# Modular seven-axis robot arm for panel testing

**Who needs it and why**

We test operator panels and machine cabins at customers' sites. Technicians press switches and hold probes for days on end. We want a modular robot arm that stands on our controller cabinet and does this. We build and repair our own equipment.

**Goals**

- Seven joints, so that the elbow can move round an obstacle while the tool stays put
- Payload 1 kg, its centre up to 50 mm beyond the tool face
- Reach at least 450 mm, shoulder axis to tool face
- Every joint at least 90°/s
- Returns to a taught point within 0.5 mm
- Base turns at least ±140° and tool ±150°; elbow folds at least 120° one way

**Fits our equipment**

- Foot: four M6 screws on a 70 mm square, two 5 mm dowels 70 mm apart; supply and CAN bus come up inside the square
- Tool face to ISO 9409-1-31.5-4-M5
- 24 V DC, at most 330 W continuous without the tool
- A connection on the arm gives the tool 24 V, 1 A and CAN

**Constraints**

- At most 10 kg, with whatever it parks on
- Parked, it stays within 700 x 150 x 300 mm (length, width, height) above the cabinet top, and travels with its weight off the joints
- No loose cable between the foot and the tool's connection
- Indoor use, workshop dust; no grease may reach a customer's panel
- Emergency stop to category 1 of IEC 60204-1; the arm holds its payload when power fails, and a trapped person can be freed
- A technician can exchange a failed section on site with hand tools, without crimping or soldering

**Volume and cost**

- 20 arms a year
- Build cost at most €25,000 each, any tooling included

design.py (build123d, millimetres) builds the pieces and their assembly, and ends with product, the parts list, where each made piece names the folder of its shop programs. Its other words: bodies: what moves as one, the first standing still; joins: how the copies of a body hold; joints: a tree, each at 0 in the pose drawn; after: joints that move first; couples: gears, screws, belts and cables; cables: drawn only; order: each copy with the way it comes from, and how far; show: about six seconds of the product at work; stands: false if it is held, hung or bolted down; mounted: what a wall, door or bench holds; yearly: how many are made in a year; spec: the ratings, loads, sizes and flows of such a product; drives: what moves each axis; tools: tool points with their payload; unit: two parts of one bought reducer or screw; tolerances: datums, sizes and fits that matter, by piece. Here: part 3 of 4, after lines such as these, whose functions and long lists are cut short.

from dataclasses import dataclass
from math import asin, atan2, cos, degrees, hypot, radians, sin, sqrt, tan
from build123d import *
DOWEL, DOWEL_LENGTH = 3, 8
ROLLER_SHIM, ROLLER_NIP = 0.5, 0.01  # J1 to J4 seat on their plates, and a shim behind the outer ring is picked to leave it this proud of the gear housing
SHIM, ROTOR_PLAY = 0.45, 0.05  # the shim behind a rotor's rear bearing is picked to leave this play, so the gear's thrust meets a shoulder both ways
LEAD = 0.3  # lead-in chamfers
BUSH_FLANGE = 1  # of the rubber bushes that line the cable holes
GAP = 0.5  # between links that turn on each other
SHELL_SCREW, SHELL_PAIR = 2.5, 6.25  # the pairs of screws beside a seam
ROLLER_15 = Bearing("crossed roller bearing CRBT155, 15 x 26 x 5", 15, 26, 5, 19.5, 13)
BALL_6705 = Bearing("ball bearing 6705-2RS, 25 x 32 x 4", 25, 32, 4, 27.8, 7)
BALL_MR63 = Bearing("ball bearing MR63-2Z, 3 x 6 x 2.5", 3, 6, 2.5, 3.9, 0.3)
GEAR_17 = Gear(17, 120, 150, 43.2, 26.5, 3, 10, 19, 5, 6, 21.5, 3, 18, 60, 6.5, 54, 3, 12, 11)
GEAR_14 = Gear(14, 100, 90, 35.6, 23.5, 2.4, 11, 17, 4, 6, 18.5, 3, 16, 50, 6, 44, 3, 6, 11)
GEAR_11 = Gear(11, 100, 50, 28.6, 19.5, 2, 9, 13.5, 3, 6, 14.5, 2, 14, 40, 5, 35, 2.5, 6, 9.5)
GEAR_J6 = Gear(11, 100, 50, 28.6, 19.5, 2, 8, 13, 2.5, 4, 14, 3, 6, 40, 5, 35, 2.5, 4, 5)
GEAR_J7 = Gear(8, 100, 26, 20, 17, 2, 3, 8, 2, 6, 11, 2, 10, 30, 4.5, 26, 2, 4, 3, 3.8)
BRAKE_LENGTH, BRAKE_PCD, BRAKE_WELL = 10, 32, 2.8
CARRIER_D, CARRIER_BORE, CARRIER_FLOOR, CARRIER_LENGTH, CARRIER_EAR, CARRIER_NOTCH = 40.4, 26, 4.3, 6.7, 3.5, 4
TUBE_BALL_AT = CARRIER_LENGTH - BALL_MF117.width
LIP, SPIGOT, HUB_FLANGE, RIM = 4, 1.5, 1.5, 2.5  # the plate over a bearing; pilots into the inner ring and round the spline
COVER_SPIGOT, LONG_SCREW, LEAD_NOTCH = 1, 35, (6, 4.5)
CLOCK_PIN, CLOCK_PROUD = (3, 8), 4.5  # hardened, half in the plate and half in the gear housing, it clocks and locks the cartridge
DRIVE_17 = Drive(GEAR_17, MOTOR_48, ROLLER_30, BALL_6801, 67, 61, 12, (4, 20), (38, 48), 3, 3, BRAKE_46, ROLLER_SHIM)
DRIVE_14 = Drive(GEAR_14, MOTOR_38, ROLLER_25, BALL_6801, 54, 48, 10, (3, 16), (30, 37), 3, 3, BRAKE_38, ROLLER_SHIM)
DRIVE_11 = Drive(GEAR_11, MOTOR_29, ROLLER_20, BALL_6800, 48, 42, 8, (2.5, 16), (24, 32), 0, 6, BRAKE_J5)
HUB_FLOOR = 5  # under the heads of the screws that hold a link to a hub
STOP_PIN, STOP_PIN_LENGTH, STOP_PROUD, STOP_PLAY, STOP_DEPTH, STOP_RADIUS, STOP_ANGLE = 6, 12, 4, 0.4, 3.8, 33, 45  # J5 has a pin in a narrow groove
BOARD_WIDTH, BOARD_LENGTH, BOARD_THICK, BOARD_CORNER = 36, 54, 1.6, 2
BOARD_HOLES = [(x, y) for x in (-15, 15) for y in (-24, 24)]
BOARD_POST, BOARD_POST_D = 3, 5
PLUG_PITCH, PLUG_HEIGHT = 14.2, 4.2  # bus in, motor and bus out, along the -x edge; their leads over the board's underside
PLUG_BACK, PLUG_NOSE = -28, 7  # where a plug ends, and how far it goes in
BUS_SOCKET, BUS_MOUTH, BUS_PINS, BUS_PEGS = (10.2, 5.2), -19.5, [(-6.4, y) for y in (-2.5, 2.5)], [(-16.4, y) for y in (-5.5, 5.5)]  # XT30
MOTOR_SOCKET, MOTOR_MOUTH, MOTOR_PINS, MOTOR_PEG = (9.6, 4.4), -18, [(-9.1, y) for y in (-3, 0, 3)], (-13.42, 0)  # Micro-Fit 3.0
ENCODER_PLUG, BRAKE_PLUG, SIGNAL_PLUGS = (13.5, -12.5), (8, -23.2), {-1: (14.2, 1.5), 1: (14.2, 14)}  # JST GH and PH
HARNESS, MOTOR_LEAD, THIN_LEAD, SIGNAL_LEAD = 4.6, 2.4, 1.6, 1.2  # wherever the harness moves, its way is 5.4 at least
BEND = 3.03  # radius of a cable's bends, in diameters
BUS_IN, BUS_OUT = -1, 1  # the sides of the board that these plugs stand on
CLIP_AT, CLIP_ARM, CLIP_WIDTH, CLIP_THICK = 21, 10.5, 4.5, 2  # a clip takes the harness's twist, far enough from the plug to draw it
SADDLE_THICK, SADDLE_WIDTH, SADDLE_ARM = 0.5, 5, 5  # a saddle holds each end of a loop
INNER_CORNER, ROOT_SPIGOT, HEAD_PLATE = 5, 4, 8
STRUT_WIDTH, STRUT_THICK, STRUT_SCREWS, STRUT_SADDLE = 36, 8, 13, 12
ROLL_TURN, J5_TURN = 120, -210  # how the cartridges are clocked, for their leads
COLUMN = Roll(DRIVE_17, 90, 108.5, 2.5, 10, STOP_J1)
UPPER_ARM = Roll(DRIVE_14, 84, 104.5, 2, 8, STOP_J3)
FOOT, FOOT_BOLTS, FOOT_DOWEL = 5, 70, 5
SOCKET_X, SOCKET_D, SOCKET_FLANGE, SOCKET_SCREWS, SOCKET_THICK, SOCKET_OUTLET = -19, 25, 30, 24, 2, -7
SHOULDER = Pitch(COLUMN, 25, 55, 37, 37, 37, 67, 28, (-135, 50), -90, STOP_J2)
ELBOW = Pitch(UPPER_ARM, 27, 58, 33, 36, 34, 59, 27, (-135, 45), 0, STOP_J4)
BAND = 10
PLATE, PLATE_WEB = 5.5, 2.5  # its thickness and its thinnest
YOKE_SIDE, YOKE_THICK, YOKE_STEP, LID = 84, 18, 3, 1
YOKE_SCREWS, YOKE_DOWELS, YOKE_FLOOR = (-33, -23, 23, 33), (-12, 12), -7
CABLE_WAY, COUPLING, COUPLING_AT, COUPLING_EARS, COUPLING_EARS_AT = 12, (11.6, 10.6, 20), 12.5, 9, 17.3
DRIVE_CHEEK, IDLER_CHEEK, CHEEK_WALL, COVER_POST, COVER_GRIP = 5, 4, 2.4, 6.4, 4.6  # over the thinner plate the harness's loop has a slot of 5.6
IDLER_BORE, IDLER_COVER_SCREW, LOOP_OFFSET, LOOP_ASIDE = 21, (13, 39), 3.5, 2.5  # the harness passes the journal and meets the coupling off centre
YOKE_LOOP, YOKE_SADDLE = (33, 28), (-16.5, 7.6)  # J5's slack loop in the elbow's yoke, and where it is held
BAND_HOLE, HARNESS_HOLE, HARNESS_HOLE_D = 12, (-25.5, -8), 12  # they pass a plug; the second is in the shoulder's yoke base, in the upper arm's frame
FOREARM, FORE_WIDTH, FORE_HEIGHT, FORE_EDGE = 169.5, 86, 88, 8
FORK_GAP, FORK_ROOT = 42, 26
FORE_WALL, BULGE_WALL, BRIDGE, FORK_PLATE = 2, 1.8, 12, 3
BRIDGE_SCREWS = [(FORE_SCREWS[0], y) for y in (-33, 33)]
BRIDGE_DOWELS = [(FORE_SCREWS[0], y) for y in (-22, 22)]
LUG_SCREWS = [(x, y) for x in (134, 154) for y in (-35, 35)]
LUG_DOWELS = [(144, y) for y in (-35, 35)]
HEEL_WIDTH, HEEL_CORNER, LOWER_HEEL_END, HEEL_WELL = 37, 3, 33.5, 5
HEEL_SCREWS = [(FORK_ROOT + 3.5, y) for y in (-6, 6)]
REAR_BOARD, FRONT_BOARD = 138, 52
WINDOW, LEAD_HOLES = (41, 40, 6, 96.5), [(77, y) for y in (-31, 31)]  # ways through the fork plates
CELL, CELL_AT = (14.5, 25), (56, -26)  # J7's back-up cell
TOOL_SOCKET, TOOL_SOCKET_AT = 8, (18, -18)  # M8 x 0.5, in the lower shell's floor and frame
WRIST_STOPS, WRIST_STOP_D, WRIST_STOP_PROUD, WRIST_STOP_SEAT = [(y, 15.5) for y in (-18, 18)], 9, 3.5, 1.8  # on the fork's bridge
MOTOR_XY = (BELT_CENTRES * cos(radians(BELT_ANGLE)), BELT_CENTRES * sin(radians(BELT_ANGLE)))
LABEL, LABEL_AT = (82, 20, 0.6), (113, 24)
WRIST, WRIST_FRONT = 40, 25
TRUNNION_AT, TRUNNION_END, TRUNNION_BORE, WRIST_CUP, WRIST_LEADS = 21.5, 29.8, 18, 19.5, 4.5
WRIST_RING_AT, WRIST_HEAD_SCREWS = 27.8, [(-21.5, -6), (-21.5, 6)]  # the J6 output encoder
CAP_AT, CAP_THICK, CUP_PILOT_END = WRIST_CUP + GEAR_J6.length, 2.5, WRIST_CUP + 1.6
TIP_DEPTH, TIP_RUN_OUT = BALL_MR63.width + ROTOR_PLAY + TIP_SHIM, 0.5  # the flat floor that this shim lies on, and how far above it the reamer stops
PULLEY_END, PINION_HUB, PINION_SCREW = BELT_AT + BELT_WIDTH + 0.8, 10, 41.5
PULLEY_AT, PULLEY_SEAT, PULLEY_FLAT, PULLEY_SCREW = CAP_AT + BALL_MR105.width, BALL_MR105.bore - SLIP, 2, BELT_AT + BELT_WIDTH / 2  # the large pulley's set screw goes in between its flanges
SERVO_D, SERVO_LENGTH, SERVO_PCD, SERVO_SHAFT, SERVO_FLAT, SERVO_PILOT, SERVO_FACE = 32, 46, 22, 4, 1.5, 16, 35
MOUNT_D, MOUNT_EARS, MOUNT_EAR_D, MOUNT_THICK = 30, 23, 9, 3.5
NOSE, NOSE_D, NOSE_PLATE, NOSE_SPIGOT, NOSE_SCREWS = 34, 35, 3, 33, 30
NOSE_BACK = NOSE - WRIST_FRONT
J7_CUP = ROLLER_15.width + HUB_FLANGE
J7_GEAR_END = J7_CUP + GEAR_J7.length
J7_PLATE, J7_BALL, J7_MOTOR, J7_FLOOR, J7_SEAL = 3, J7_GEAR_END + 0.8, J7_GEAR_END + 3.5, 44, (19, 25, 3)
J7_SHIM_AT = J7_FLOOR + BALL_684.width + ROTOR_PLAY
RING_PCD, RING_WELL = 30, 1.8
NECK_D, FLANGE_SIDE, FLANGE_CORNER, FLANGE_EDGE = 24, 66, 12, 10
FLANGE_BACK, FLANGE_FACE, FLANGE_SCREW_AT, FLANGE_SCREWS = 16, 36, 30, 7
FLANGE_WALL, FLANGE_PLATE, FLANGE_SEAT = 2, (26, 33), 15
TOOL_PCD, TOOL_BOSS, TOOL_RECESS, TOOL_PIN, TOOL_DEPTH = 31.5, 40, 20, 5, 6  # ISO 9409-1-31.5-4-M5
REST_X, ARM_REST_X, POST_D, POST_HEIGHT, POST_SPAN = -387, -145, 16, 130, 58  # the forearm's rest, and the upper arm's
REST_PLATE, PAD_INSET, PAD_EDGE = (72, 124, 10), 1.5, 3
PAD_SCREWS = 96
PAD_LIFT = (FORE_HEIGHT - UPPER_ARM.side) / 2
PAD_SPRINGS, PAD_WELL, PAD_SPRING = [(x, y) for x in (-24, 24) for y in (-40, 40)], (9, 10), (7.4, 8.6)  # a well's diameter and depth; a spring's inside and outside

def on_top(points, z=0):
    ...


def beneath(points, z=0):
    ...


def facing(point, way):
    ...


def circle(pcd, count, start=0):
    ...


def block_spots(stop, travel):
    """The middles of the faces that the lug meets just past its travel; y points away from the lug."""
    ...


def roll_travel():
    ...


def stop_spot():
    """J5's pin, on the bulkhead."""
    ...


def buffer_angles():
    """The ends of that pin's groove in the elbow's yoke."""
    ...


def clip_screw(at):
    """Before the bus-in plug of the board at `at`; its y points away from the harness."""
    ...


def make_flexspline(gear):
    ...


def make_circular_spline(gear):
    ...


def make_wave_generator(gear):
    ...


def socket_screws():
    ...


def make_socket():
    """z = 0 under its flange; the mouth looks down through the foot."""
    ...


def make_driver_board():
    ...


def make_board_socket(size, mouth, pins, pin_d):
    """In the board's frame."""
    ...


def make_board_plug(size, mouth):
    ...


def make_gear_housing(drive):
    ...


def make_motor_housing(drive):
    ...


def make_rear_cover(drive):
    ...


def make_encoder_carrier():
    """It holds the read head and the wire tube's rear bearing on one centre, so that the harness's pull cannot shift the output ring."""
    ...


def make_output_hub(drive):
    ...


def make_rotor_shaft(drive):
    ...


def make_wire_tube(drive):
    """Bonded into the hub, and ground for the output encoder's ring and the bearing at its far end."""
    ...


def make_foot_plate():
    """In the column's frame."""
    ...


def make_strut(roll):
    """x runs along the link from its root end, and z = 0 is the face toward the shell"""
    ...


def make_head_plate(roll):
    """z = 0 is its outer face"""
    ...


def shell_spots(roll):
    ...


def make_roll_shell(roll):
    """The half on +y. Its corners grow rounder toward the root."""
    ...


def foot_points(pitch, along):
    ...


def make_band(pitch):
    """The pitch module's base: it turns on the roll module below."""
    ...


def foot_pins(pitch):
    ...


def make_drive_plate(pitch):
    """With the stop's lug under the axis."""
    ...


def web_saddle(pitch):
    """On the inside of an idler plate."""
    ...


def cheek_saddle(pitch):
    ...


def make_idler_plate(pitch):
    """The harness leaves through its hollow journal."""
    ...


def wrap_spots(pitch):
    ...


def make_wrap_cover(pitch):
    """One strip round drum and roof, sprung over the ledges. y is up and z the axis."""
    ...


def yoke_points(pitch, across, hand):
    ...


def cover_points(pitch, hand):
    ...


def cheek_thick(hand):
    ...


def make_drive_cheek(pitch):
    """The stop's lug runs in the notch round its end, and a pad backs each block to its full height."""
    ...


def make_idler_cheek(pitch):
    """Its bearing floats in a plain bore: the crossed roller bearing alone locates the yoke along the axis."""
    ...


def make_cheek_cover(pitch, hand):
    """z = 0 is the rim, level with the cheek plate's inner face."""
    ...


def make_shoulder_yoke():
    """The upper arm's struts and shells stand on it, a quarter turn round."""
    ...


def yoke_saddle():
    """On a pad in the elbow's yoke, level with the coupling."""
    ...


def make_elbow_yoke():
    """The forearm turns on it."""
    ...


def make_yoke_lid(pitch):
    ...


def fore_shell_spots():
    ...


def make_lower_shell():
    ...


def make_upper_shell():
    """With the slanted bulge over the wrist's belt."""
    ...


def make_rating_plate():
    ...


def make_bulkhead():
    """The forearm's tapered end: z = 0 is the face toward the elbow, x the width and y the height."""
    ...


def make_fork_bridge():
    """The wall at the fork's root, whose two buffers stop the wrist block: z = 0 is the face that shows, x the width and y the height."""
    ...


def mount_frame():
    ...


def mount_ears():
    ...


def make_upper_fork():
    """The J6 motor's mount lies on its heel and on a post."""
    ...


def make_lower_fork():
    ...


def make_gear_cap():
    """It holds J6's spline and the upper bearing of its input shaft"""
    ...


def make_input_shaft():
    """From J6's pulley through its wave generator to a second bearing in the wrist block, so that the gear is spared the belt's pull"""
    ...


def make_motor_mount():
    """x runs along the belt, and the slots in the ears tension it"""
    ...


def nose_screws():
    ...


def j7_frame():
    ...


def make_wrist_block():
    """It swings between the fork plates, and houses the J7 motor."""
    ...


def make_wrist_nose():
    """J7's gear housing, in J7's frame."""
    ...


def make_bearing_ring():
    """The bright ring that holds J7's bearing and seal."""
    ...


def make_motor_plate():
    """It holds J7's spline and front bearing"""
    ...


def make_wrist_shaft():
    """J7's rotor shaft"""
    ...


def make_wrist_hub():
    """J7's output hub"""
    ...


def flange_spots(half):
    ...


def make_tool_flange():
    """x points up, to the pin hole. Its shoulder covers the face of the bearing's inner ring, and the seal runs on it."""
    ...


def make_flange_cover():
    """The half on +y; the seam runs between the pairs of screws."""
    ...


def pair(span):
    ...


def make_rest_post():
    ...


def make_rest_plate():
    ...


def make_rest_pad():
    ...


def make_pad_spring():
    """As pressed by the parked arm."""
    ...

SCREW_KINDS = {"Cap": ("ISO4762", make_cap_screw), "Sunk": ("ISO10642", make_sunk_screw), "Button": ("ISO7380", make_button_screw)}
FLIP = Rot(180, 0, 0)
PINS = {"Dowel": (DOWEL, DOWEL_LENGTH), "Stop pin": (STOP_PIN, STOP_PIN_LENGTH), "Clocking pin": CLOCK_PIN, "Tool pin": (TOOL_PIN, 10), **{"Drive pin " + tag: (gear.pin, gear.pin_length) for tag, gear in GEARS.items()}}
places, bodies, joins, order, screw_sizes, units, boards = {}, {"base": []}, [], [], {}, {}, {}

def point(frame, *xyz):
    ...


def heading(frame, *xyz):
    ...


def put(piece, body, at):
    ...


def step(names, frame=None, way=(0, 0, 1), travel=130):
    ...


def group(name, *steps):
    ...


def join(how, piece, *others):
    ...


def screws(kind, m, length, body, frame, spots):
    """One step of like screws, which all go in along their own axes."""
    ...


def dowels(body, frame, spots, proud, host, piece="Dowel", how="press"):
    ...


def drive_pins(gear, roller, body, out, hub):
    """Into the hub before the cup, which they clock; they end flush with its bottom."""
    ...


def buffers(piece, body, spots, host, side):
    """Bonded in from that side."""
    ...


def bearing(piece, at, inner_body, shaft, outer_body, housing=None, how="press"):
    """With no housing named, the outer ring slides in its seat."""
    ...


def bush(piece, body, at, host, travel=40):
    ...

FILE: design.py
def driver(axis, body, frame, heat_sink=None):
    """A board with its sockets on its posts, and a pad if its bridge is cooled by the plate under it."""
    at, pads = frame * Pos(0, 0, BOARD_POST), [put("Thermal pad", body, frame)] if heat_sink else []
    board, sockets = put("Driver board", body, at), {side: put("Bus socket" if side else "Motor socket", body, at * Pos(0, side * PLUG_PITCH)) for side in (BUS_IN, 0, BUS_OUT)}
    join("glue", heat_sink, *pads)
    join("solder", board, *sockets.values())
    boards[axis] = body, at, sockets
    return [*(step(pad, at) for pad in pads), step(group(axis + " board", step(board), step(sockets.values(), at, travel=20)), at), screws("Cap", 2, 5, body, at, on_top(BOARD_HOLES, BOARD_THICK))]


def plugs(axis, *sides, across=0):
    """Side 0 is the motor's. Between struts they come in from the open side, by `across`."""
    body, at, sockets = boards[axis]
    names = [put("Bus plug" if side else "Motor plug", body, at * Pos(0, side * PLUG_PITCH)) for side in sides]
    for side, name in zip(sides, names):
        join("press", sockets[side], name)
    if across:
        return {"put": names, "path": [[(PLUG_NOSE + 2) * v for v in heading(at, -1, 0, 0)], [across * v for v in heading(at, 0, 1, 0)]]}
    return step(names, at, (-1, 0, 0), PLUG_NOSE + 1)


def clip(body, board):
    at = clip_screw(board)
    return [step(put("Cable clip", body, at), at), screws("Cap", 2, 5, body, at, [Pos(0, 0, CLIP_THICK)])]


def saddle(body, at, length=5):
    return [step(put("Cable saddle", body, at), at, travel=30), screws("Cap", 2, length, body, at, [Pos(0, 0, SADDLE_THICK)])]


def cartridge(axis, drive, at, out, fixed, output, lead=None):
    """A drive, built on the bench, with liquid gasket on both faces of the spline. `at` places its housing, and `out` what turns with the hub.
    A roll joint's carries the harness, and its encoder's lead leaves at the angle `lead`."""
    gear, n, rotor_body, front, ball = drive.gear, drive.size, axis + " rotor", (0, 0, -1), drive.ball.name[-4:]
    housing, case, cover = (put(f"{piece} {n}", fixed, at) for piece in ("Gear housing", "Motor housing", "Rear cover"))
    hub, tube, shaft = put(f"Output hub {n}", output, out), put(f"Wire tube {n}", output, out), put(f"Rotor shaft {n}", rotor_body, at)
    cup, spline, wave = (put(f"{piece} {n}", body, frame * Pos(0, 0, drive.cup_at)) for piece, body, frame in (("Flexspline", output, out), ("Circular spline", fixed, at), ("Wave generator", rotor_body, at)))
    stator, rotor = (put(f"{piece} {drive.motor.d}", body, at * Pos(0, 0, drive.motor_at)) for piece, body in (("Stator", fixed), ("Rotor", rotor_body)))
    roller = bearing(f"Crossed roller bearing {n}", at, output, hub, fixed, housing)
    nip = [step(put(f"Roller shim {n}", fixed, at * Pos(0, 0, drive.roller.width - ROLLER_NIP)), at)] if drive.shim else []
    first = bearing("Bearing " + ball, at * Pos(0, 0, drive.ball_at), rotor_body, shaft, fixed, case)
    second = bearing("Bearing " + ball, at * Pos(0, 0, drive.rear_ball_at), rotor_body, shaft, fixed)
    shim = put("Shim " + ball, fixed, at * Pos(0, 0, drive.rear_ball_at + drive.ball.width + ROTOR_PLAY))
    brake = [put(f"{piece} {drive.brake.name}", body, at * Pos(0, 0, drive.back)) for piece, body in (("Brake", fixed), ("Brake disc", rotor_body))]
    reader = at * Rot(0, 0, lead or 0) * Pos(0, 0, drive.encoder_at)
    ring_shim, motor_ring, output_ring, head, carrier = put("Ring shim", rotor_body, reader), put("Motor encoder ring", rotor_body, reader), put("Output encoder ring", output, reader), put("Encoder head", fixed, reader), put("Encoder carrier", fixed, reader)
    third = bearing("Bearing MF117", reader * Pos(0, 0, TUBE_BALL_AT), output, tube, fixed, carrier)
    join("press", shaft, wave)
    join("glue", shaft, rotor, motor_ring)  # both magnet rings take a weak retaining compound, and draw off to change the brake or part motor from gear
    join("glue", tube, hub, output_ring)
    join("glue", case, stator)
    join("glue", carrier, head)
    spindle = group(axis + " spindle", step(shaft), step(rotor, at), step(second, at))
    motor = group(axis + " motor", step(case), step(first, at), step(stator, at), step(spindle, at), step(wave, at, front), step(shim, at), step(cover, at))
    encoder = group(axis + " encoder", step(carrier), step(third, at, front), step(head, at, front))
    units[axis] = dict(wave=wave, cup=cup, stator=stator, rotor=rotor)
    return group(axis + " drive", step(hub), step(roller, at, front), step(tube, at), drive_pins(gear, drive.roller, output, out, hub), step(cup, at),
                 screws("Cap", gear.cup_screw, drive.cup_screw_length, output, out, on_top(gear.cup_points, drive.cup_at + gear.boss)),
                 bush("V-ring", output, out * Pos(0, 0, drive.shaft_at), tube, 130), *nip, step(housing, at), step(spline, at), step(motor, at),
                 screws("Cap", gear.screw, LONG_SCREW, fixed, at, on_top(gear.spline_points, drive.screw_seat)),
                 step(brake, at), screws("Cap", 2, 10, fixed, reader, on_top(circle(BRAKE_PCD, 3), -BRAKE_WELL)),
                 step(ring_shim, at), step(motor_ring, at), step(output_ring, at), step(encoder, at), screws("Cap", 2, 6, fixed, reader, on_top(circle(BRAKE_PCD, 3, 60), CARRIER_EAR)),
                 *([bush("Tube liner", output, out * Pos(0, 0, drive.end), tube)] if lead else []))


def mounted_drive(drive, body, face, plate, unit, *pinned):
    """Steps that fit a cartridge straight onto its plate, whose outer face is there: the pins, then the screws and the seal."""
    seal = put(f"Seal {drive.size}", body, face * Pos(0, 0, -LIP))
    join("press", plate, seal)
    return [step(plate), *pinned, dowels(body, face, beneath([(0, drive.mount_pcd / 2)], -LIP), CLOCK_PROUD, plate, "Clocking pin"), step(unit, face, (0, 0, -1)),
            screws("Sunk", drive.gear.screw, 10, body, face, on_top(drive.mount_points)), step(seal, face)]


def hub_screws(drive, body, face):
    return screws("Cap", *drive.hub_screw, body, face, on_top(drive.gear.link_points))


def behind(face):
    """The frame of the cartridge on a plate whose outer face is there."""
    return face * Pos(0, 0, -LIP) * FLIP


def roll_seat(roll, frame):
    return frame * Pos(0, 0, roll.length) * Rot(0, 0, ROLL_TURN)


def roll_module(axis, name, roll, frame, body, output, root, root_seat, fittings, above):
    """Steps that build a column or upper arm from the head down, so that a driver reaches up through the head plate while the housing `above` is put together."""
    top, face, sides, down = frame * Pos(0, 0, roll.length), roll_seat(roll, frame), (frame, frame * Rot(0, 0, 180)), (0, 0, -1)
    stands = [side * Plane((roll.inner, 0, ROOT_SPIGOT), x_dir=(0, 0, 1), z_dir=(1, 0, 0)).location for side in sides]
    near, far = (put(name + " strut", body, at) for at in stands)
    far = group(name + " saddle strut", step(far), *saddle(body, stands[1] * Pos(STRUT_SADDLE + SADDLE_ARM, 0, -STRUT_THICK) * FLIP * Rot(0, 0, -90)))
    plate = put(name + " head plate", body, top)
    base = group(name + " root", step(root), *fittings, *driver(axis, body, frame * Pos(roll.board_x, 0, ROOT_SPIGOT), root), plugs(axis, BUS_IN),
                 dowels(body, frame, on_top(roll.strut_dowels, ROOT_SPIGOT), DOWEL_LENGTH / 2, root))
    steps = [*mounted_drive(roll.drive, body, face, plate, cartridge(axis, roll.drive, behind(face), behind(top), body, output, ROLL_TURN)),
             dowels(body, top, beneath(roll.strut_dowels, -HEAD_PLATE), DOWEL_LENGTH / 2, plate), step(near, frame, down), step(far, frame, down), screws("Cap", 3, 12, body, top, on_top(roll.strut_screws, -3.5)),
             *above, step(base, frame, down), screws("Cap", 3, 12, body, frame, beneath(roll.strut_screws, root_seat)), plugs(axis, 0, BUS_OUT, across=roll.side)]
    for side in sides:
        spots = shell_spots(roll)
        steps += [step(put(name + " shell", body, side), side, (0, 1, 0), 60), *(screws("Sunk", SHELL_SCREW, 8, body, side, half) for half in (spots[:2], spots[2:]))]
    return steps


def yoke_frame(pitch, frame):
    return frame * Pos(-pitch.ahead, 0, pitch.height) * Rot(0, pitch.pose, 0)


def pitch_drive_frame(pitch, frame):
    return frame * Plane((-pitch.ahead, LIP - pitch.half, pitch.height), x_dir=(1, 0, 0), z_dir=(0, 1, 0)).location


def cheek_frame(pitch, frame, side):
    return yoke_frame(pitch, frame) * Plane((0, side * (pitch.half + GAP), 0), x_dir=(0, 0, 1), z_dir=(0, side, 0)).location


def pitch_housing(axis, name, pitch, frame, body, output):
    """Steps that build a shoulder or elbow on the roll module below. The cartridge comes down on its own plate, clear of the idler plate and its harness."""
    stop, floor, wrap, board = pitch.below.stop, frame * Pos(0, 0, HUB_FLOOR - BAND), frame * Plane.XZ.location, frame * Pos(pitch.board_x, 0)
    drive_side, idler_side = (frame * Plane((0, s * pitch.half, 0), x_dir=(-s, 0, 0), z_dir=(0, s, 0)).location for s in (-1, 1))
    band, plate, idler = put(name + " band", body, frame), put(name + " drive plate", body, drive_side), put(name + " idler plate", body, idler_side)
    feet, units[name + " journal"] = beneath(foot_points(pitch, pitch.foot_screws), 5 - BAND), idler
    unit = cartridge(axis, pitch.drive, pitch_drive_frame(pitch, frame), behind(cheek_frame(pitch, frame, -1) * Pos(0, 0, -GAP)), body, output)
    driven = group(name + " drive side", *mounted_drive(pitch.drive, body, drive_side * Pos(-pitch.ahead, pitch.height), plate, unit, dowels(body, drive_side, foot_pins(pitch), DOWEL_LENGTH / 2, plate)))
    idle = group(name + " idler side", step(idler), dowels(body, idler_side, foot_pins(pitch), DOWEL_LENGTH / 2, idler), *saddle(body, idler_side * web_saddle(pitch), 3),
                 bush("Journal bush", body, cheek_frame(pitch, frame, 1) * Pos(0, 0, BALL_6705.width - BUSH_FLANGE), idler))
    housing = group(name + " housing", step(band), buffers(stop.piece, body, [frame * Pos(0, 0, -BAND) * s for s in block_spots(stop, roll_travel())], band, frame * FLIP),
                    step(idle, frame), screws("Cap", 4, 12, body, frame, feet[2:]))
    return [step(housing, frame), hub_screws(pitch.drive, body, floor), bush("Band bush", body, floor, band), *driver(axis, body, board, band), plugs(axis, BUS_IN, BUS_OUT), *clip(body, board),
            step(driven, frame), screws("Cap", 4, 12, body, frame, feet[:2]), plugs(axis, 0),
            step(put(name + " wrap cover", body, wrap), frame), *(screws("Button", 2.5, 6, body, wrap, spots) for spots in (wrap_spots(pitch)[:2], wrap_spots(pitch)[2:]))]


def pitch_cheeks(name, pitch, frame, body, output, next_link, base):
    """Steps that close the cheeks of a shoulder or elbow on the next link."""
    drive_cheek, idler_cheek = (cheek_frame(pitch, frame, s) for s in (-1, 1))
    first, second = put(name + " drive cheek", output, drive_cheek), put(name + " idler cheek", output, idler_cheek)
    journal = bearing("Bearing 6705", idler_cheek, body, units[name + " journal"], output, how="glue")
    blocks = buffers(pitch.stop.piece, output, [drive_cheek * s for s in block_spots(pitch.stop, pitch.lug_travel)], first, drive_cheek)
    steps = [step(group(name + " stop cheek", step(first), blocks), drive_cheek), hub_screws(pitch.drive, output, drive_cheek * Pos(0, 0, DRIVE_CHEEK)),
             step(journal, idler_cheek), step(second, idler_cheek), step(next_link, yoke_frame(pitch, frame))]
    plug = put("Coupling plug", output, idler_cheek * Pos(pitch.reach - COUPLING_AT, pitch.offset))
    join("press", units[name], plug)
    for side, hand, role, length in ((drive_cheek, -1, "drive", 12), (idler_cheek, 1, "idler", 10)):
        thick = cheek_thick(hand)
        steps += [dowels(output, side, on_top(yoke_points(pitch, YOKE_DOWELS, hand), thick), 0, base), screws("Cap", 4, length, output, side, on_top(yoke_points(pitch, YOKE_SCREWS, hand), thick)),
                  *([step(plug, side, travel=30), *saddle(output, side * cheek_saddle(pitch), 4)] if hand > 0 else []),
                  step(put(f"{name} {role} cover", output, side), side), screws("Cap", 2, 8, output, side, on_top(cover_points(pitch, hand), thick + COVER_GRIP))]
    return steps


def close_yoke(name, pitch, body, base):
    """The coupling's socket, and the lid over it."""
    at = base * Pos(0, 0, -YOKE_THICK) * FLIP
    units[name] = put("Coupling socket", body, base * Plane((0, pitch.half + GAP, -COUPLING_AT), x_dir=(0, 0, 1), z_dir=(0, 1, 0)).location)
    return [step(units[name], at), screws("Cap", 2, 6, body, base, beneath(pitch.coupling_screws, YOKE_FLOOR - 2)),
            step(put(name + " yoke lid", body, at), at), screws("Button", 2.5, 6, body, at, on_top(pitch.lid_screws, LID))]

def wrist_block(frame):
    """The block with the J7 drive in it, and J6's cup on top."""
    gear, at, body, front = GEAR_J7, frame * j7_frame(), "wrist", (0, 0, -1)
    block, nose, plate, cap = put("Wrist block", body, frame), put("Wrist nose", body, at), put("Motor plate", body, at), put("Bearing ring", body, at)
    hub, shaft, seal = put("Wrist hub", "flange", at), put("Wrist shaft", "J7 rotor", at), put("Seal 8", body, at * Pos(0, 0, -LIP))
    cup, spline, wave = (put(piece + " 8", on, at * Pos(0, 0, J7_CUP)) for piece, on in (("Flexspline", "flange"), ("Circular spline", body), ("Wave generator", "J7 rotor")))
    stator, rotor = put("Stator 25", body, at * Pos(0, 0, J7_MOTOR)), put("Rotor 25", "J7 rotor", at * Pos(0, 0, J7_MOTOR))
    code, head = put("J7 encoder ring", "J7 rotor", at), put("J7 encoder head", body, at)
    roller = bearing("Crossed roller bearing 8", at, "flange", hub, body, nose)
    first = bearing("Bearing 684", at * Pos(0, 0, J7_BALL), "J7 rotor", shaft, body, plate)
    second = bearing("Bearing 684", at * Pos(0, 0, J7_FLOOR), "J7 rotor", shaft, body)
    shim = put("Shim 684", body, at * Pos(0, 0, J7_SHIM_AT))
    join("press", shaft, wave)
    join("glue", shaft, rotor, code)
    join("press", cap, seal)
    join("glue", block, stator, head)
    units["J7"] = dict(wave=wave, cup=cup, stator=stator, rotor=rotor)
    spindle = group("J7 spindle", step(shaft), step(rotor, at), step(code, at), step(second, at), step(first, at, front), step(plate, at, front), step(wave, at, front))
    drive = group("J7 drive", step(hub), step(roller, at, front), drive_pins(gear, ROLLER_15, "flange", at, hub), step(cup, at),
                  *(screws("Cap", 2, 6, "flange", at, on_top(gear.cup_points[k::2], J7_CUP + gear.boss)) for k in (0, 1)),
                  step(nose, at), step(spline, at), step(spindle, at), screws("Sunk", 2, 12, body, at, on_top(gear.spline_points, J7_GEAR_END + J7_PLATE)),
                  step(cap, at, front), screws("Cap", 1.6, 6, body, at, beneath(circle(RING_PCD, 4, 45), RING_WELL - LIP)), step(seal, at, front))
    top = frame * Pos(0, 0, WRIST_CUP) * Rot(0, 0, 90)
    units["J6"] = dict(cup=put("Flexspline J6", body, top))
    return block, group("wrist", step(block), bush("Short cable bush", body, frame * Pos(WRIST_LEADS, 0, 2 - WRIST / 2) * FLIP, block), step(shim, at, front), step(head, at, front), step(stator, at, front), step(drive, at, front),
                        screws("Sunk", 2.5, 8, body, at, beneath(nose_screws(), NOSE_BACK - NOSE_PLATE)),
                        dowels(body, top, on_top(GEAR_J6.pin_points), GEAR_J6.boss, block, "Drive pin J6", "glue"), step(units["J6"]["cup"], top),
                        screws("Cap", 2.5, 6, body, top, on_top(GEAR_J6.cup_points, GEAR_J6.boss)))


def across_forearm(frame, x):
    return frame * Plane((x, 0, 0), x_dir=(0, 1, 0), z_dir=(1, 0, 0)).location


def j5_seat(frame):
    return across_forearm(frame, FOREARM) * Rot(0, 0, J5_TURN)


def forearm_boards(frame):
    upper, lower = (frame * side * Pos(0, 0, FORK_GAP / 2 + FORK_PLATE) for side in (Location(), FLIP))
    return {"J5": lower * Pos(REAR_BOARD, 0), "J6": upper * Pos(REAR_BOARD, 0), "J7": lower * Pos(FRONT_BOARD, 0) * Rot(0, 0, 180)}


def forearm(frame, base_at, base):
    body, gear, down = "forearm", GEAR_J6, (0, 0, -1)
    upper, lower = frame * Pos(0, 0, FORK_GAP / 2), frame * FLIP * Pos(0, 0, FORK_GAP / 2)
    end, root = across_forearm(frame, FOREARM), across_forearm(frame, FORK_ROOT)
    bulkhead, bridge, top, bottom = put("Forearm bulkhead", body, end), put("Fork bridge", body, root), put("Upper fork plate", body, upper), put("Lower fork plate", body, lower)
    j5, square = j5_seat(frame), end * Rot(0, 0, -90)
    yoke = group("elbow yoke", step(base), buffers("Stop buffer", "elbow yoke", [base_at * Rot(0, 0, a) * Pos(STOP_RADIUS, 0, -STOP_DEPTH) for a in buffer_angles()], base, base_at))
    # The yoke goes on before J5's run of harness is threaded and crimped, and stays with the drive
    rear = group("forearm root", *mounted_drive(DRIVE_11, body, j5, bulkhead, cartridge("J5", DRIVE_11, behind(j5), behind(square), body, "elbow yoke", -120)),
                 dowels(body, end, [stop_spot()], STOP_PROUD, bulkhead, "Stop pin"),
                 step(yoke, base_at, down), hub_screws(DRIVE_11, "elbow yoke", base_at * Rot(0, 0, 90) * Pos(0, 0, -HUB_FLOOR) * FLIP),
                 bush("Long cable bush", "elbow yoke", base_at * Pos(0, 0, -HUB_FLOOR) * FLIP, base), *saddle("elbow yoke", base_at * yoke_saddle()), *close_yoke("Elbow", ELBOW, "elbow yoke", base_at))
    wall = group("fork bridge", step(bridge), buffers("Stop buffer", body, [root * s for s in beneath(WRIST_STOPS, WRIST_STOP_SEAT - WRIST_STOP_PROUD)], bridge, root * FLIP))
    block, wrist = wrist_block(frame)
    high = bearing("Bearing 6707", frame * Pos(0, 0, TRUNNION_AT), "wrist", block, body, top)
    low = bearing("Bearing 6705", frame * FLIP * Pos(0, 0, TRUNNION_AT), "wrist", block, body)
    spring = put("Wave spring 6705", body, frame * FLIP * Pos(0, 0, TRUNNION_AT + BALL_6705.width))
    cell = put("Back-up cell", body, frame * Pos(*CELL_AT, -FORK_GAP / 2))
    cap, shaft, pulley = put("Gear cap", body, frame), put("Input shaft", "J6 input", frame), put("Gear pulley", "J6 input", frame)
    wave, spline = put("Wave generator J6", "J6 input", frame * Pos(0, 0, WRIST_CUP)), put("Circular spline J6", body, frame * Pos(0, 0, WRIST_CUP))
    ball = bearing("Bearing MR105", frame * Pos(0, 0, CAP_AT), "J6 input", shaft, body, cap)
    tip = bearing("Bearing MR63", frame * Pos(0, 0, CUP_PILOT_END - BALL_MR63.width), "J6 input", shaft, "wrist")
    shim = put("Shim MR63", "wrist", frame * Pos(0, 0, CUP_PILOT_END - TIP_DEPTH))
    face = frame * mount_frame() * Pos(0, 0, SERVO_FACE)
    servo, spindle, pinion = put("J6 servo motor", body, face), put("J6 servo shaft", "J6 rotor", face), put("Motor pulley", "J6 rotor", frame * mount_frame())
    code, label, shell = put("J6 encoder ring", "wrist", frame * FLIP), put("Rating plate", body, frame * Pos(*LABEL_AT, FORE_HEIGHT / 2)), put("Upper shell", body, frame)
    reader, grub = frame * FLIP * Pos(0, 0, WRIST_RING_AT - 0.5), frame * mount_frame() * facing((SERVO_FLAT + 3, 0, PINION_SCREW), (1, 0, 0))
    lock = frame * facing((PULLEY_FLAT + 3, 0, PULLEY_SCREW), (1, 0, 0))
    join("press", shaft, wave)
    join("glue", block, code)
    join("glue", shell, label)
    join("glue", bottom, cell)
    units["J6"].update(wave=wave, stator=servo, rotor=spindle)
    gear_input = group("J6 input", step(cap), step(ball, frame, down), step(shaft, frame, down), step(wave, frame, down), step(tip, frame, down), step(pulley, frame), step(put("Set screw", "J6 input", lock), lock, travel=20))
    motor = group("J6 motor", step(put("Motor mount", body, face)), step([servo, spindle], frame, down), screws("Cap", 2.5, 8, body, face, on_top(circle(SERVO_PCD, 3, 60), MOUNT_THICK)), step(pinion, frame), step(put("Set screw", "J6 rotor", grub), grub, travel=20))
    outlet = frame * FLIP * Pos(*TOOL_SOCKET_AT, FORE_HEIGHT / 2)
    floor = group("forearm floor", step(put("Lower shell", body, frame * FLIP)), step(put("Tool socket", body, outlet), outlet), step(put("Tool socket nut", body, outlet * FLIP * Pos(0, 0, FORE_WALL)), frame))
    fixings = lambda plate, length, seat_at: [dowels(body, plate, on_top(BRIDGE_DOWELS, FORK_PLATE), 0, bridge), dowels(body, plate, on_top(LUG_DOWELS, FORK_PLATE), 0, bulkhead),
                                              screws("Cap", 3, 10, body, plate, on_top(BRIDGE_SCREWS + LUG_SCREWS, FORK_PLATE)), screws("Cap", 3, length, body, plate, on_top(HEEL_SCREWS, seat_at - FORK_GAP / 2))]
    shell_screws = lambda side: [screws("Sunk", SHELL_SCREW, 8, body, side, fore_shell_spots()[k::2]) for k in (0, 1)]
    return group("forearm", step(bottom), *(bush("Wide cable bush", body, lower * s, bottom) for s in on_top(LEAD_HOLES, FORK_PLATE)), step(spring, frame), step(low, frame), step(cell, frame), step(wall, frame), step(rear, frame),
                 *fixings(lower, 12, WRIST_RING_AT - 0.5), step(wrist, frame), step(high, frame), step(top, frame), *fixings(upper, 16, SERVO_FACE - HEEL_WELL),
                 step(spline, frame), step(shim, frame), step(gear_input, frame), screws("Sunk", 2.5, 12, body, frame, on_top(gear.spline_points, CAP_AT + CAP_THICK)),
                 step(motor, frame), {"put": [put("Belt", body, frame)], "in_place": "wound"},  # a closed belt, slipped over the pulleys while the mount is loose
                 screws("Cap", 2, 8, body, face, on_top(mount_ears(), MOUNT_THICK)),
                 step(code, frame, down), step(put("J6 encoder head", body, reader), reader), screws("Cap", 2, 6, body, reader, on_top(WRIST_HEAD_SCREWS, 3)),
                 *(s for axis, at in forearm_boards(frame).items() for s in driver(axis, body, at)), *(plugs(axis, BUS_IN, 0, BUS_OUT) for axis in ("J5", "J6", "J7")), *clip(body, forearm_boards(frame)["J6"]),
                 step(shell, frame), *shell_screws(frame), step(floor, frame, down), *shell_screws(frame * FLIP), step(label, frame))


def tool_flange(frame):
    flange, spots = put("Tool flange", "flange", frame), flange_spots(FLANGE_SIDE / 2)
    halves = [step(put("Flange cover", "flange", side), side, (0, 1, 0), 60) for side in (frame, frame * Rot(0, 0, 180))]
    head = group("flange", step(flange), *halves, *(screws("Sunk", 2, 6, "flange", frame, half) for half in (spots[:2], spots[2:])),
                 dowels("flange", frame, [Pos(TOOL_PCD / 2, 0, FLANGE_FACE)], PINS["Tool pin"][1] - TOOL_DEPTH, flange, "Tool pin"))
    return [step(head, frame), screws("Cap", 2, 20, "flange", frame, on_top(GEAR_J7.link_points, FLANGE_SEAT))]


def rest(name, frame, sprung=False):
    """A sprung pad is kept from rising by its screws, whose heads can sink in their wells."""
    at = frame * Pos(0, 0, POST_HEIGHT)
    top = at * Pos(0, 0, REST_PLATE[2])
    springs = [step([put("Pad spring", "base", top * s) for s in on_top(PAD_SPRINGS)], top)] if sprung else []
    return group(name, step(put("Rest plate", "base", at)), step([put("Rest post", "base", frame * s) for s in on_top(pair(POST_SPAN))], at, (0, 0, -1)),
                 screws("Sunk", 6, 20, "base", at, on_top(pair(POST_SPAN), REST_PLATE[2])), *springs, step(put("Rest pad", "base", top * Pos(0, 0, PAD_LIFT if sprung else 0)), at),
                 screws("Cap", 4, 12, "base", at, beneath(pair(PAD_SCREWS), 6)))


# The chain of frames, from the foot out.
COLUMN_AT = Pos(0, 0, FOOT)
SHOULDER_AT = COLUMN_AT * Pos(0, 0, COLUMN.length + GAP + BAND)
SHOULDER_YOKE_AT = yoke_frame(SHOULDER, SHOULDER_AT) * Pos(SHOULDER.offset, 0, SHOULDER.reach)
UPPER_ARM_AT = SHOULDER_YOKE_AT * Rot(0, 0, 90)
ELBOW_AT = UPPER_ARM_AT * Pos(0, 0, UPPER_ARM.length + GAP + BAND)
ELBOW_YOKE_AT = yoke_frame(ELBOW, ELBOW_AT) * Pos(ELBOW.offset, 0, ELBOW.reach)
FOREARM_AT = ELBOW_YOKE_AT * Plane((0, 0, GAP + FOREARM), x_dir=(0, 0, -1), z_dir=(0, -1, 0)).location
FLANGE_AT = FOREARM_AT * j7_frame() * FLIP

socket_at = COLUMN_AT * Pos(SOCKET_X, 0, ROOT_SPIGOT)
foot = put("Foot plate", "base", COLUMN_AT)
inlet = [step(put("Base socket", "base", socket_at), socket_at), screws("Cap", 2.5, 6, "base", socket_at, on_top(socket_screws(), SOCKET_THICK))]
column = group("column", *roll_module("J1", "Column", COLUMN, COLUMN_AT, "base", "shoulder", foot, 3.5 - FOOT, inlet, pitch_housing("J2", "Shoulder", SHOULDER, SHOULDER_AT, "shoulder", "upper arm")))
shoulder_yoke, elbow_yoke = put("Shoulder yoke", "upper arm", SHOULDER_YOKE_AT), put("Elbow yoke", "elbow yoke", ELBOW_YOKE_AT)
grommet = bush("Wide cable bush", "upper arm", UPPER_ARM_AT * Pos(*HARNESS_HOLE, ROOT_SPIGOT), shoulder_yoke)
upper_arm = group("upper arm", *roll_module("J3", "Upper arm", UPPER_ARM, UPPER_ARM_AT, "upper arm", "elbow", shoulder_yoke, -1.5, [grommet], pitch_housing("J4", "Elbow", ELBOW, ELBOW_AT, "elbow", "elbow yoke")),
                  *close_yoke("Shoulder", SHOULDER, "upper arm", SHOULDER_YOKE_AT))
main_line = [step(column),
             *pitch_cheeks("Shoulder", SHOULDER, SHOULDER_AT, "shoulder", "upper arm", upper_arm, shoulder_yoke),
             *pitch_cheeks("Elbow", ELBOW, ELBOW_AT, "elbow", "elbow yoke", forearm(FOREARM_AT, ELBOW_YOKE_AT, elbow_yoke), elbow_yoke),
             *tool_flange(FLANGE_AT), step(rest("forearm rest", Pos(REST_X, 0)), Location(), (0, -1, 0)),
             step(rest("upper arm rest", Pos(ARM_REST_X, 0), sprung=True), Location(), (0, -1, 0))]
order += main_line


# ================================================================ cables
def cable(d, finish, *legs):
    """Each leg is a body, a frame and corner points in it; the cable rounds each corner at three diameters and a little."""
    way = [(body, Vector(point(frame, *p))) for body, frame, *points in legs for p in points]
    runs = [(b - a).normalized() for (_, a), (_, b) in zip(way, way[1:])]
    through = [(*way[0], runs[0])]
    for (body, corner), before, after in zip(way[1:], runs, runs[1:]):
        back = BEND * d * tan(radians(before.get_angle(after)) / 2)
        through += [(body, corner - before * back, before), (body, corner + after * back, after)] if back > 0.2 else [(body, corner, after)]
    through.append((*way[-1], runs[-1]))
    return {"d": d, "finish": finish, "through": [[body, [round(v, 2) for v in p], [round(v, 3) for v in run]] for body, p, run in through]}


def mouth(board_x, y, floor=0):
    """Where the lead leaves a plug on the board's -x edge."""
    return (board_x + PLUG_BACK, y, floor + BOARD_POST + PLUG_HEIGHT)


def small_plug(board, plug, above=0):
    return point(board, *plug, BOARD_POST + BOARD_THICK + 4 + above)


def signal_lead(axis, side):
    """The harness's four thin cores part from it at the bus plug, and go on between the sockets to their own."""
    (body, at, _), lane, high = boards[axis], side * PLUG_PITCH / 2, BOARD_THICK + 11.7
    return cable(SIGNAL_LEAD, "black rubber", (body, at, (PLUG_BACK, side * (PLUG_PITCH - 5.7), PLUG_HEIGHT), (-19, lane, PLUG_HEIGHT), (-3, lane, PLUG_HEIGHT), (8, lane, high), (*SIGNAL_PLUGS[side], high), (*SIGNAL_PLUGS[side], BOARD_THICK + 6)))


def roll_harness(roll, frame, body, pitch, above, output):
    """From a roll module's board under the strut's saddle, round a slack loop, through the tube, and round a second loop to the clip before the next board."""
    wall, level, end = STRUT_THICK + HARNESS / 2 - roll.inner, ROOT_SPIGOT + STRUT_SADDLE, mouth(pitch.board_x, -PLUG_PITCH)
    return cable(HARNESS, "black rubber", (body, frame, mouth(roll.board_x, PLUG_PITCH, ROOT_SPIGOT), (wall, PLUG_PITCH, level), (wall, -29, level), (0, -29, level + 0.2), (0, 0.3, level + 0.2)),
                 (output, above, (0, 0, -BAND - 6), (0, 0, 3), (-37, 29, 3), (-37, *end[1:]), end))


def pitch_harness(pitch, frame, body, output, *loop):
    """From a pitch module's board up the idler's web and through its journal, then once round under the cheek's cover, as a loop that winds and unwinds, to the coupling."""
    x, inside, lying, start = LOOP_OFFSET - pitch.ahead, pitch.half - PLATE_WEB - HARNESS / 2, IDLER_CHEEK + HARNESS / 2 + 0.2, mouth(pitch.board_x, PLUG_PITCH)
    aside = pitch.offset + LOOP_ASIDE
    loop = [*loop, (-11, loop[-1][1]), (-24, loop[-1][1] + 13), (-24, aside - 15), (-9, aside), (pitch.reach - COUPLING_AT - 5.2, aside)]
    return cable(HARNESS, "black rubber", (body, frame, start, (start[0] - 12, *start[1:]), (x, inside, pitch.height - 33.5), (x, inside, pitch.height - 4.4), (x, pitch.half + GAP + lying, pitch.height + 4.4)),
                 (output, cheek_frame(pitch, frame, 1), *((*corner, lying) for corner in loop)))


def wrist_harness():
    """From the elbow's coupling under the saddle, round a slack loop in the yoke, through J5's tube, and round a second loop in the forearm to the clip before J6's board."""
    (x, y), run, level, low = YOKE_LOOP, YOKE_SADDLE[1], -COUPLING_AT, HARNESS / 2 + 0.3 - YOKE_THICK
    return cable(HARNESS, "black rubber", ("elbow yoke", ELBOW_YOKE_AT, coupling_back(ELBOW), (0, run, level), (-x, run, level), (-x, -y, level), (x, -y, level), (x, 3, low), (0, 0, low), (0, 0, 10)),
                 ("forearm", FOREARM_AT, (44, 0, 0), (44, -32.5, 2), (82.5, -22, 2), (82.5, -PLUG_PITCH, FORE_LEVEL), (REAR_BOARD + PLUG_BACK, -PLUG_PITCH, FORE_LEVEL)))


def coupling_back(pitch, z=-COUPLING_AT):
    return (0, pitch.half + GAP - LEAD - COUPLING[2], z)


def motor_exit(drive, out):
    """In the drive's frame: at the winding, and `out` beyond the housing."""
    z = drive.motor_at + drive.motor.length - 1.2
    return (drive.motor.d / 2 - 1, 0, z), (drive.waist / 2 + out, 0, z)


def encoder_exit(drive, radius):
    """In the carrier's frame: at the read head, and out through the notch."""
    return [(r, 0, drive.encoder_at + CARRIER_FLOOR - 1) for r in (CARRIER_BORE / 2, radius)]


def roll_leads(roll, frame, body):
    drive, board, face = roll.drive, Pos(roll.board_x, 0, ROOT_SPIGOT), roll_seat(roll, frame)
    end, out, encoder, brake = mouth(roll.board_x, 0, ROOT_SPIGOT), drive.waist / 2 + 8, small_plug(board, ENCODER_PLUG), small_plug(board, BRAKE_PLUG)
    rim, high, higher = drive.brake.d / 2 / hypot(*brake[:2]), roll.length - LIP - encoder_exit(drive, 0)[0][2], roll.length - LIP - drive.back - 5
    return [cable(MOTOR_LEAD, "orange rubber", (body, behind(face), *motor_exit(drive, 8)), (body, frame, (-out / 2, 0.866 * out, 27), (end[0] - 7.5, 0, end[2] + 3), end)),
            cable(THIN_LEAD, "grey rubber", (body, behind(face) * Rot(0, 0, ROLL_TURN), *encoder_exit(drive, 25.5)), (body, frame, (*encoder[:2], high), encoder)),
            cable(THIN_LEAD, "red rubber", (body, frame, (rim * brake[0], rim * brake[1], higher), (*brake[:2], higher), brake))]


def pitch_leads(pitch, frame, body):
    drive, at, board = pitch.drive, pitch_drive_frame(pitch, frame), Pos(pitch.board_x, 0)
    end, depth, drop = mouth(pitch.board_x, 0), drive.back + 5, 7
    into = lambda plug: (body, frame, small_plug(board, plug, 14), small_plug(board, plug))
    return [cable(MOTOR_LEAD, "orange rubber", (body, at, *motor_exit(drive, 9)), (body, frame, (14, 8, 26), (end[0] - 7.5, 0, 22), (end[0] - 7.5, 0, end[2]), end)),
            cable(THIN_LEAD, "grey rubber", (body, at, *encoder_exit(drive, 44)), into(ENCODER_PLUG)),
            cable(THIN_LEAD, "red rubber", (body, at, (sqrt(drive.brake.d ** 2 / 4 - drop ** 2), drop, depth), (46, drop, depth)), into(BRAKE_PLUG))]


def forearm_leads(frame):
    """The bus runs from J6's board to J5's, to J7's and on to the tool socket."""
    body, level, rear, front = "forearm", FORE_LEVEL, REAR_BOARD + PLUG_BACK, FRONT_BOARD - PLUG_BACK
    (j5, j6, j7), at, hole = forearm_boards(Location()).values(), behind(j5_seat(frame)), LEAD_HOLES[1]
    into = lambda board, plug, above, along=0: (small_plug(board * Pos(0, along), plug, above), small_plug(board * Pos(0, along), plug))
    servo = lambda angle, z: point(Pos(*MOTOR_XY) * Rot(0, 0, angle), SERVO_D / 2, 0, z)
    notch, outlet, cell = FOREARM - LIP - encoder_exit(DRIVE_11, 0)[0][2], (TOOL_SOCKET_AT[0], -TOOL_SOCKET_AT[1]), CELL[0] / 2 + 1 - FORK_GAP / 2
    return [cable(HARNESS, "black rubber", (body, frame, (rear, PLUG_PITCH, level), (86, PLUG_PITCH, level), (86, PLUG_PITCH, -level), (rear, PLUG_PITCH, -level))),
            cable(HARNESS, "black rubber", (body, frame, (rear, -PLUG_PITCH, -level), (front, -PLUG_PITCH, -level))),
            cable(MOTOR_LEAD, "black rubber", (body, frame, (front, PLUG_PITCH, -level), (front + 7.5, PLUG_PITCH, -level), (front + 7.5, 35, -36), (outlet[0], 35, -36), (outlet[0], outlet[1] + 3.2, -36))),
            cable(MOTOR_LEAD, "orange rubber", (body, at, *motor_exit(DRIVE_11, 9)), (body, frame, (102, -31, 6), (102, -24, -9), (102, 0, -level), (rear, 0, -level))),
            cable(THIN_LEAD, "grey rubber", (body, frame, (notch, 0, -CARRIER_BORE / 2), (notch, 0, -40), *into(j5, ENCODER_PLUG, 7.4))),
            cable(THIN_LEAD, "red rubber", (body, frame, (104, 6, -18), (104, 6, -38), *into(j5, BRAKE_PLUG, 5.4))),
            cable(MOTOR_LEAD, "orange rubber", (body, frame, servo(-40, -4), (81, 5, -4), (81, 5, level), (100, 0, level), (rear, 0, level))),
            cable(THIN_LEAD, "grey rubber", (body, frame, servo(-25, -8), (79, 11, -8), (79, 11, 40), (120, -12.5, 40), *into(j6, ENCODER_PLUG, 7.4))),
            cable(THIN_LEAD, "red rubber", (body, frame, servo(-15, 2), (81, 17, 2), (81, 17, 38), *into(j6, BRAKE_PLUG, 5.4))),
            cable(THIN_LEAD, "grey rubber", (body, frame, (-20.7, 9, -28.8), (-20.7, 30, -31), (*hole, -31), (*hole, -8), servo(22, -8))),
            cable(2, "orange rubber", ("wrist", frame, (3.8, 1.6, -11), (3.8, 1.6, -24)), (body, frame, (3.8, 1.6, -38.5), (12, 2.2, -38), (32, -5.3, -36), (46, -5.3, -36), (54, -3, -36), (72, -10.5, -38), (front + 7, -10.5, -38), (front + 7, 0, -level), (front, 0, -level))),
            *(cable(d, colour, ("wrist", frame, (*spot, -11.6), (*spot, -24)), (body, frame, (*spot, -40), *into(j7, ENCODER_PLUG, 7.4, along)))
              for d, colour, spot, along in ((THIN_LEAD, "grey rubber", (6.4, -0.1), 1.5), (SIGNAL_LEAD, "black rubber", (5.6, -1.9), -0.4))),
            *(cable(SIGNAL_LEAD, colour, (body, frame, (CELL_AT[0] + CELL[1] / 2, CELL_AT[1] + aside, cell), (hole[0], aside - hole[1], cell), (hole[0], aside - hole[1], -38), *into(j7, ENCODER_PLUG, 5.4, aside - 2)))
              for colour, aside in (("red rubber", 0), ("black rubber", -1.6)))]


# Rails, from the cabinet's 24 V 600 W supply through the base socket and the harness (2 x AWG 16 for motor rail and return, 4 x AWG 26 for logic, brakes and CAN), from board to board:
#   motor rail, 24 V, fused at 15 A, on XT30 plugs (15 A, 30 A peak): through two contactors of the stop button's safety relay, with the braking clamp behind them.
#     They open 0.3 s after the button, so the drives hold and slow the arm until the brakes have closed (stop category 1).
#     All axes at rated torque and full speed draw 12 A with their losses; the controller shares 22 A among them for the second or less of a peak
#   brake rail, 24 V 1.4 A, fused at 2 A, and at 0.5 A on each board: through two contacts of that relay that open at once, and nowhere joined to the motor rail, so that a turning motor cannot hold a brake open.
#     A suppressor diode on each board runs the coil's current down, and the brake closes in 10 to 20 ms, on a loss of power too.
#     With the drives cut, a hold-to-run button on the cabinet feeds it from the logic rail, and the chosen axis can be moved by hand
#   logic rail, 24 V, fused at 2 A: it stays on; each board makes 3.3 V from it for its controller, CAN transceiver and encoder, 0.2 A in all
#   tool rail, 24 V 1 A: from the logic rail through the electronic fuse on J7's board, which limits it to 1.1 A, to the tool socket, with CAN; the transceivers stand 60 V on the bus
# No mains enters the arm, and the foot's bolts bond it to the earthed cabinet.
# Each axis has one driver board (bridge 8 A peak, brake switch, SPI encoder input):
#   J1, J2: motor 0.068 N m/A, 4.2 A rated and 8 A peak (orange lead), brake 0.3 A (red), dual encoder (grey); boards on the foot and on the shoulder's band
#   J3, J4: motor 0.067 N m/A, 2.2 A and 6 A, brake 0.25 A, dual encoder; boards on the shoulder's yoke and on the elbow's band
#   J5: motor 0.048 N m/A, 1.2 A and 3.5 A, brake 0.13 A, dual encoder; J6: 0.035 N m/A, 0.7 A and 1.8 A, brake 0.1 A, motor and output encoders on one branched lead; boards on the fork plates
#   J7: 0.036 N m/A, 0.6 A and 1.5 A, and an encoder with a signal lead (grey) and a twin lead (black) that meets the wires of its back-up cell at the plug; its load lies on its axis, and its brake socket stays empty
# The harness is of fine-strand ETFE wire, the thick cores 2.0 across at most and the thin ones 0.9, loose in a PTFE sleeve of 0.3 wall.
# A run through a wire tube is threaded, crimped and tested on the bench with its drive, J5's through the elbow's yoke as well; between modules only plugs are passed and mated, and the bushes are slit to go round the lead.
# The small plugs of signal, encoder and brake leads go in with the large ones beside them, and are not drawn
BUS_LEVEL, FORE_LEVEL = (floor + BOARD_POST + PLUG_HEIGHT for floor in (ROOT_SPIGOT, FORK_GAP / 2 + FORK_PLATE))
RISER = UPPER_ARM.board_x + PLUG_BACK - BEND * HARNESS
cables = [cable(HARNESS, "black rubber", ("base", COLUMN_AT, (SOCKET_X + SOCKET_OUTLET, 0, BUS_LEVEL), (SOCKET_X + SOCKET_OUTLET, -PLUG_PITCH, BUS_LEVEL), mouth(COLUMN.board_x, -PLUG_PITCH, ROOT_SPIGOT))),
          roll_harness(COLUMN, COLUMN_AT, "base", SHOULDER, SHOULDER_AT, "shoulder"),
          pitch_harness(SHOULDER, SHOULDER_AT, "shoulder", "upper arm", (-LOOP_OFFSET, 25.4), (24.5, 25.4), (24.5, -24)),
          cable(HARNESS, "black rubber", ("upper arm", SHOULDER_YOKE_AT, coupling_back(SHOULDER, -13.2)),
                ("upper arm", UPPER_ARM_AT, (RISER, 0, -13.2), (RISER, -PLUG_PITCH, BUS_LEVEL), mouth(UPPER_ARM.board_x, -PLUG_PITCH, ROOT_SPIGOT))),
          roll_harness(UPPER_ARM, UPPER_ARM_AT, "upper arm", ELBOW, ELBOW_AT, "elbow"),
          pitch_harness(ELBOW, ELBOW_AT, "elbow", "elbow yoke", (21, -2.5), (21, -26.5)),
          wrist_harness(),
          *roll_leads(COLUMN, COLUMN_AT, "base"), *pitch_leads(SHOULDER, SHOULDER_AT, "shoulder"),
          *roll_leads(UPPER_ARM, UPPER_ARM_AT, "upper arm"), *pitch_leads(ELBOW, ELBOW_AT, "elbow"), *forearm_leads(FOREARM_AT),
          *(signal_lead(axis, side) for axis in boards for side in (BUS_IN, BUS_OUT))]


def copies(piece, shape):
    return [at * shape for at in places[piece]]


def screw_copies(piece):
    kind, m, length = screw_sizes[piece]
    return copies(piece, SCREW_KINDS[kind][1](m, length))


if __name__ == "__main__":
    assembly = Compound(children=[
        *copies("Foot plate", make_foot_plate()),  # Foot plate
        *copies("Base socket", make_socket()),  # Base socket
        *copies("Driver board", make_driver_board()),  # Driver board
        *copies("Bus socket", make_board_socket(BUS_SOCKET, BUS_MOUTH, BUS_PINS, 1.8)),  # Bus socket
        *copies("Motor socket", make_board_socket(MOTOR_SOCKET, MOTOR_MOUTH, MOTOR_PINS, 0.9)),  # Motor socket
        *copies("Bus plug", make_board_plug(BUS_SOCKET, BUS_MOUTH)),  # Bus plug
        *copies("Motor plug", make_board_plug(MOTOR_SOCKET, MOTOR_MOUTH)),  # Motor plug
        *copies("Column strut", make_strut(COLUMN)),  # Column strut
        *copies("Column head plate", make_head_plate(COLUMN)),  # Column head plate
        *copies("Column shell", make_roll_shell(COLUMN)),  # Column shell
        *copies("Upper arm strut", make_strut(UPPER_ARM)),  # Upper arm strut
        *copies("Upper arm head plate", make_head_plate(UPPER_ARM)),  # Upper arm head plate
        *copies("Upper arm shell", make_roll_shell(UPPER_ARM)),  # Upper arm shell
        *copies("Shoulder band", make_band(SHOULDER)),  # Shoulder band
        *copies("Shoulder drive plate", make_drive_plate(SHOULDER)),  # Shoulder drive plate
        *copies("Shoulder idler plate", make_idler_plate(SHOULDER)),  # Shoulder idler plate
        *copies("Shoulder wrap cover", make_wrap_cover(SHOULDER)),  # Shoulder wrap cover
        *copies("Shoulder drive cheek", make_drive_cheek(SHOULDER)),  # Shoulder drive cheek
        *copies("Shoulder idler cheek", make_idler_cheek(SHOULDER)),  # Shoulder idler cheek
        *copies("Shoulder drive cover", make_cheek_cover(SHOULDER, -1)),  # Shoulder drive cover
        *copies("Shoulder idler cover", make_cheek_cover(SHOULDER, 1)),  # Shoulder idler cover
        *copies("Shoulder yoke", make_shoulder_yoke()),  # Shoulder yoke
        *copies("Shoulder yoke lid", make_yoke_lid(SHOULDER)),  # Shoulder yoke lid
        *copies("Elbow band", make_band(ELBOW)),  # Elbow band
        *copies("Elbow drive plate", make_drive_plate(ELBOW)),  # Elbow drive plate
        *copies("Elbow idler plate", make_idler_plate(ELBOW)),  # Elbow idler plate
        *copies("Elbow wrap cover", make_wrap_cover(ELBOW)),  # Elbow wrap cover
        *copies("Elbow drive cheek", make_drive_cheek(ELBOW)),  # Elbow drive cheek
        *copies("Elbow idler cheek", make_idler_cheek(ELBOW)),  # Elbow idler cheek
        *copies("Elbow drive cover", make_cheek_cover(ELBOW, -1)),  # Elbow drive cover
        *copies("Elbow idler cover", make_cheek_cover(ELBOW, 1)),  # Elbow idler cover
        *copies("Elbow yoke", make_elbow_yoke()),  # Elbow yoke
        *copies("Elbow yoke lid", make_yoke_lid(ELBOW)),  # Elbow yoke lid
        *copies("Forearm bulkhead", make_bulkhead()),  # Forearm bulkhead
        *copies("Upper fork plate", make_upper_fork()),  # Upper fork plate
        *copies("Lower fork plate", make_lower_fork()),  # Lower fork plate
        *copies("Fork bridge", make_fork_bridge()),  # Fork bridge
        *copies("Upper shell", make_upper_shell()),  # Upper shell
        *copies("Lower shell", make_lower_shell()),  # Lower shell
        *copies("Rating plate", make_rating_plate()),  # Rating plate
        *copies("Gear cap", make_gear_cap()),  # Gear cap
        *copies("Input shaft", make_input_shaft()),  # Input shaft
        *copies("Motor mount", make_motor_mount()),  # Motor mount
        *copies("Wrist block", make_wrist_block()),  # Wrist block
        *copies("Wrist nose", make_wrist_nose()),  # Wrist nose
        *copies("Bearing ring", make_bearing_ring()),  # Bearing ring
        *copies("Motor plate", make_motor_plate()),  # Motor plate
        *copies("Wrist shaft", make_wrist_shaft()),  # Wrist shaft
        *copies("Wrist hub", make_wrist_hub()),  # Wrist hub
        *copies("Tool flange", make_tool_flange()),  # Tool flange
        *copies("Flange cover", make_flange_cover()),  # Flange cover
        *copies("Rest post", make_rest_post()),  # Rest post
        *copies("Rest plate", make_rest_plate()),  # Rest plate
        *copies("Rest pad", make_rest_pad()),  # Rest pad
        *copies("Pad spring", make_pad_spring()),  # Pad spring

        *copies("Gear housing 17", make_gear_housing(DRIVE_17)),  # Gear housing 17
        *copies("Motor housing 17", make_motor_housing(DRIVE_17)),  # Motor housing 17
        *copies("Rear cover 17", make_rear_cover(DRIVE_17)),  # Rear cover 17
        *copies("Output hub 17", make_output_hub(DRIVE_17)),  # Output hub 17
        *copies("Rotor shaft 17", make_rotor_shaft(DRIVE_17)),  # Rotor shaft 17
        *copies("Wire tube 17", make_wire_tube(DRIVE_17)),  # Wire tube 17
        *copies("Gear housing 14", make_gear_housing(DRIVE_14)),  # Gear housing 14
        *copies("Motor housing 14", make_motor_housing(DRIVE_14)),  # Motor housing 14
        *copies("Rear cover 14", make_rear_cover(DRIVE_14)),  # Rear cover 14
        *copies("Output hub 14", make_output_hub(DRIVE_14)),  # Output hub 14
        *copies("Rotor shaft 14", make_rotor_shaft(DRIVE_14)),  # Rotor shaft 14
        *copies("Wire tube 14", make_wire_tube(DRIVE_14)),  # Wire tube 14
        *copies("Gear housing 11", make_gear_housing(DRIVE_11)),  # Gear housing 11
        *copies("Motor housing 11", make_motor_housing(DRIVE_11)),  # Motor housing 11
        *copies("Rear cover 11", make_rear_cover(DRIVE_11)),  # Rear cover 11
        *copies("Output hub 11", make_output_hub(DRIVE_11)),  # Output hub 11
        *copies("Rotor shaft 11", make_rotor_shaft(DRIVE_11)),  # Rotor shaft 11
        *copies("Wire tube 11", make_wire_tube(DRIVE_11)),  # Wire tube 11
        *copies("Encoder carrier", make_encoder_carrier()),  # Encoder carrier
        *copies("Circular spline 17", make_circular_spline(GEAR_17)),  # Circular spline 17
        *copies("Flexspline 17", make_flexspline(GEAR_17)),  # Flexspline 17
        *copies("Wave generator 17", make_wave_generator(GEAR_17)),  # Wave generator 17
        *copies("Circular spline 14", make_circular_spline(GEAR_14)),  # Circular spline 14
        *copies("Flexspline 14", make_flexspline(GEAR_14)),  # Flexspline 14
        *copies("Wave generator 14", make_wave_generator(GEAR_14)),  # Wave generator 14
        *copies("Circular spline 11", make_circular_spline(GEAR_11)),  # Circular spline 11
        *copies("Flexspline 11", make_flexspline(GEAR_11)),  # Flexspline 11
        *copies("Wave generator 11", make_wave_generator(GEAR_11)),  # Wave generator 11
        *copies("Circular spline J6", make_circular_spline(GEAR_J6)),  # Circular spline J6
        *copies("Flexspline J6", make_flexspline(GEAR_J6)),  # Flexspline J6
        *copies("Wave generator J6", make_wave_generator(GEAR_J6)),  # Wave generator J6
        *copies("Circular spline 8", make_circular_spline(GEAR_J7)),  # Circular spline 8
        *copies("Flexspline 8", make_flexspline(GEAR_J7)),  # Flexspline 8
        *copies("Wave generator 8", make_wave_generator(GEAR_J7)),  # Wave generator 8
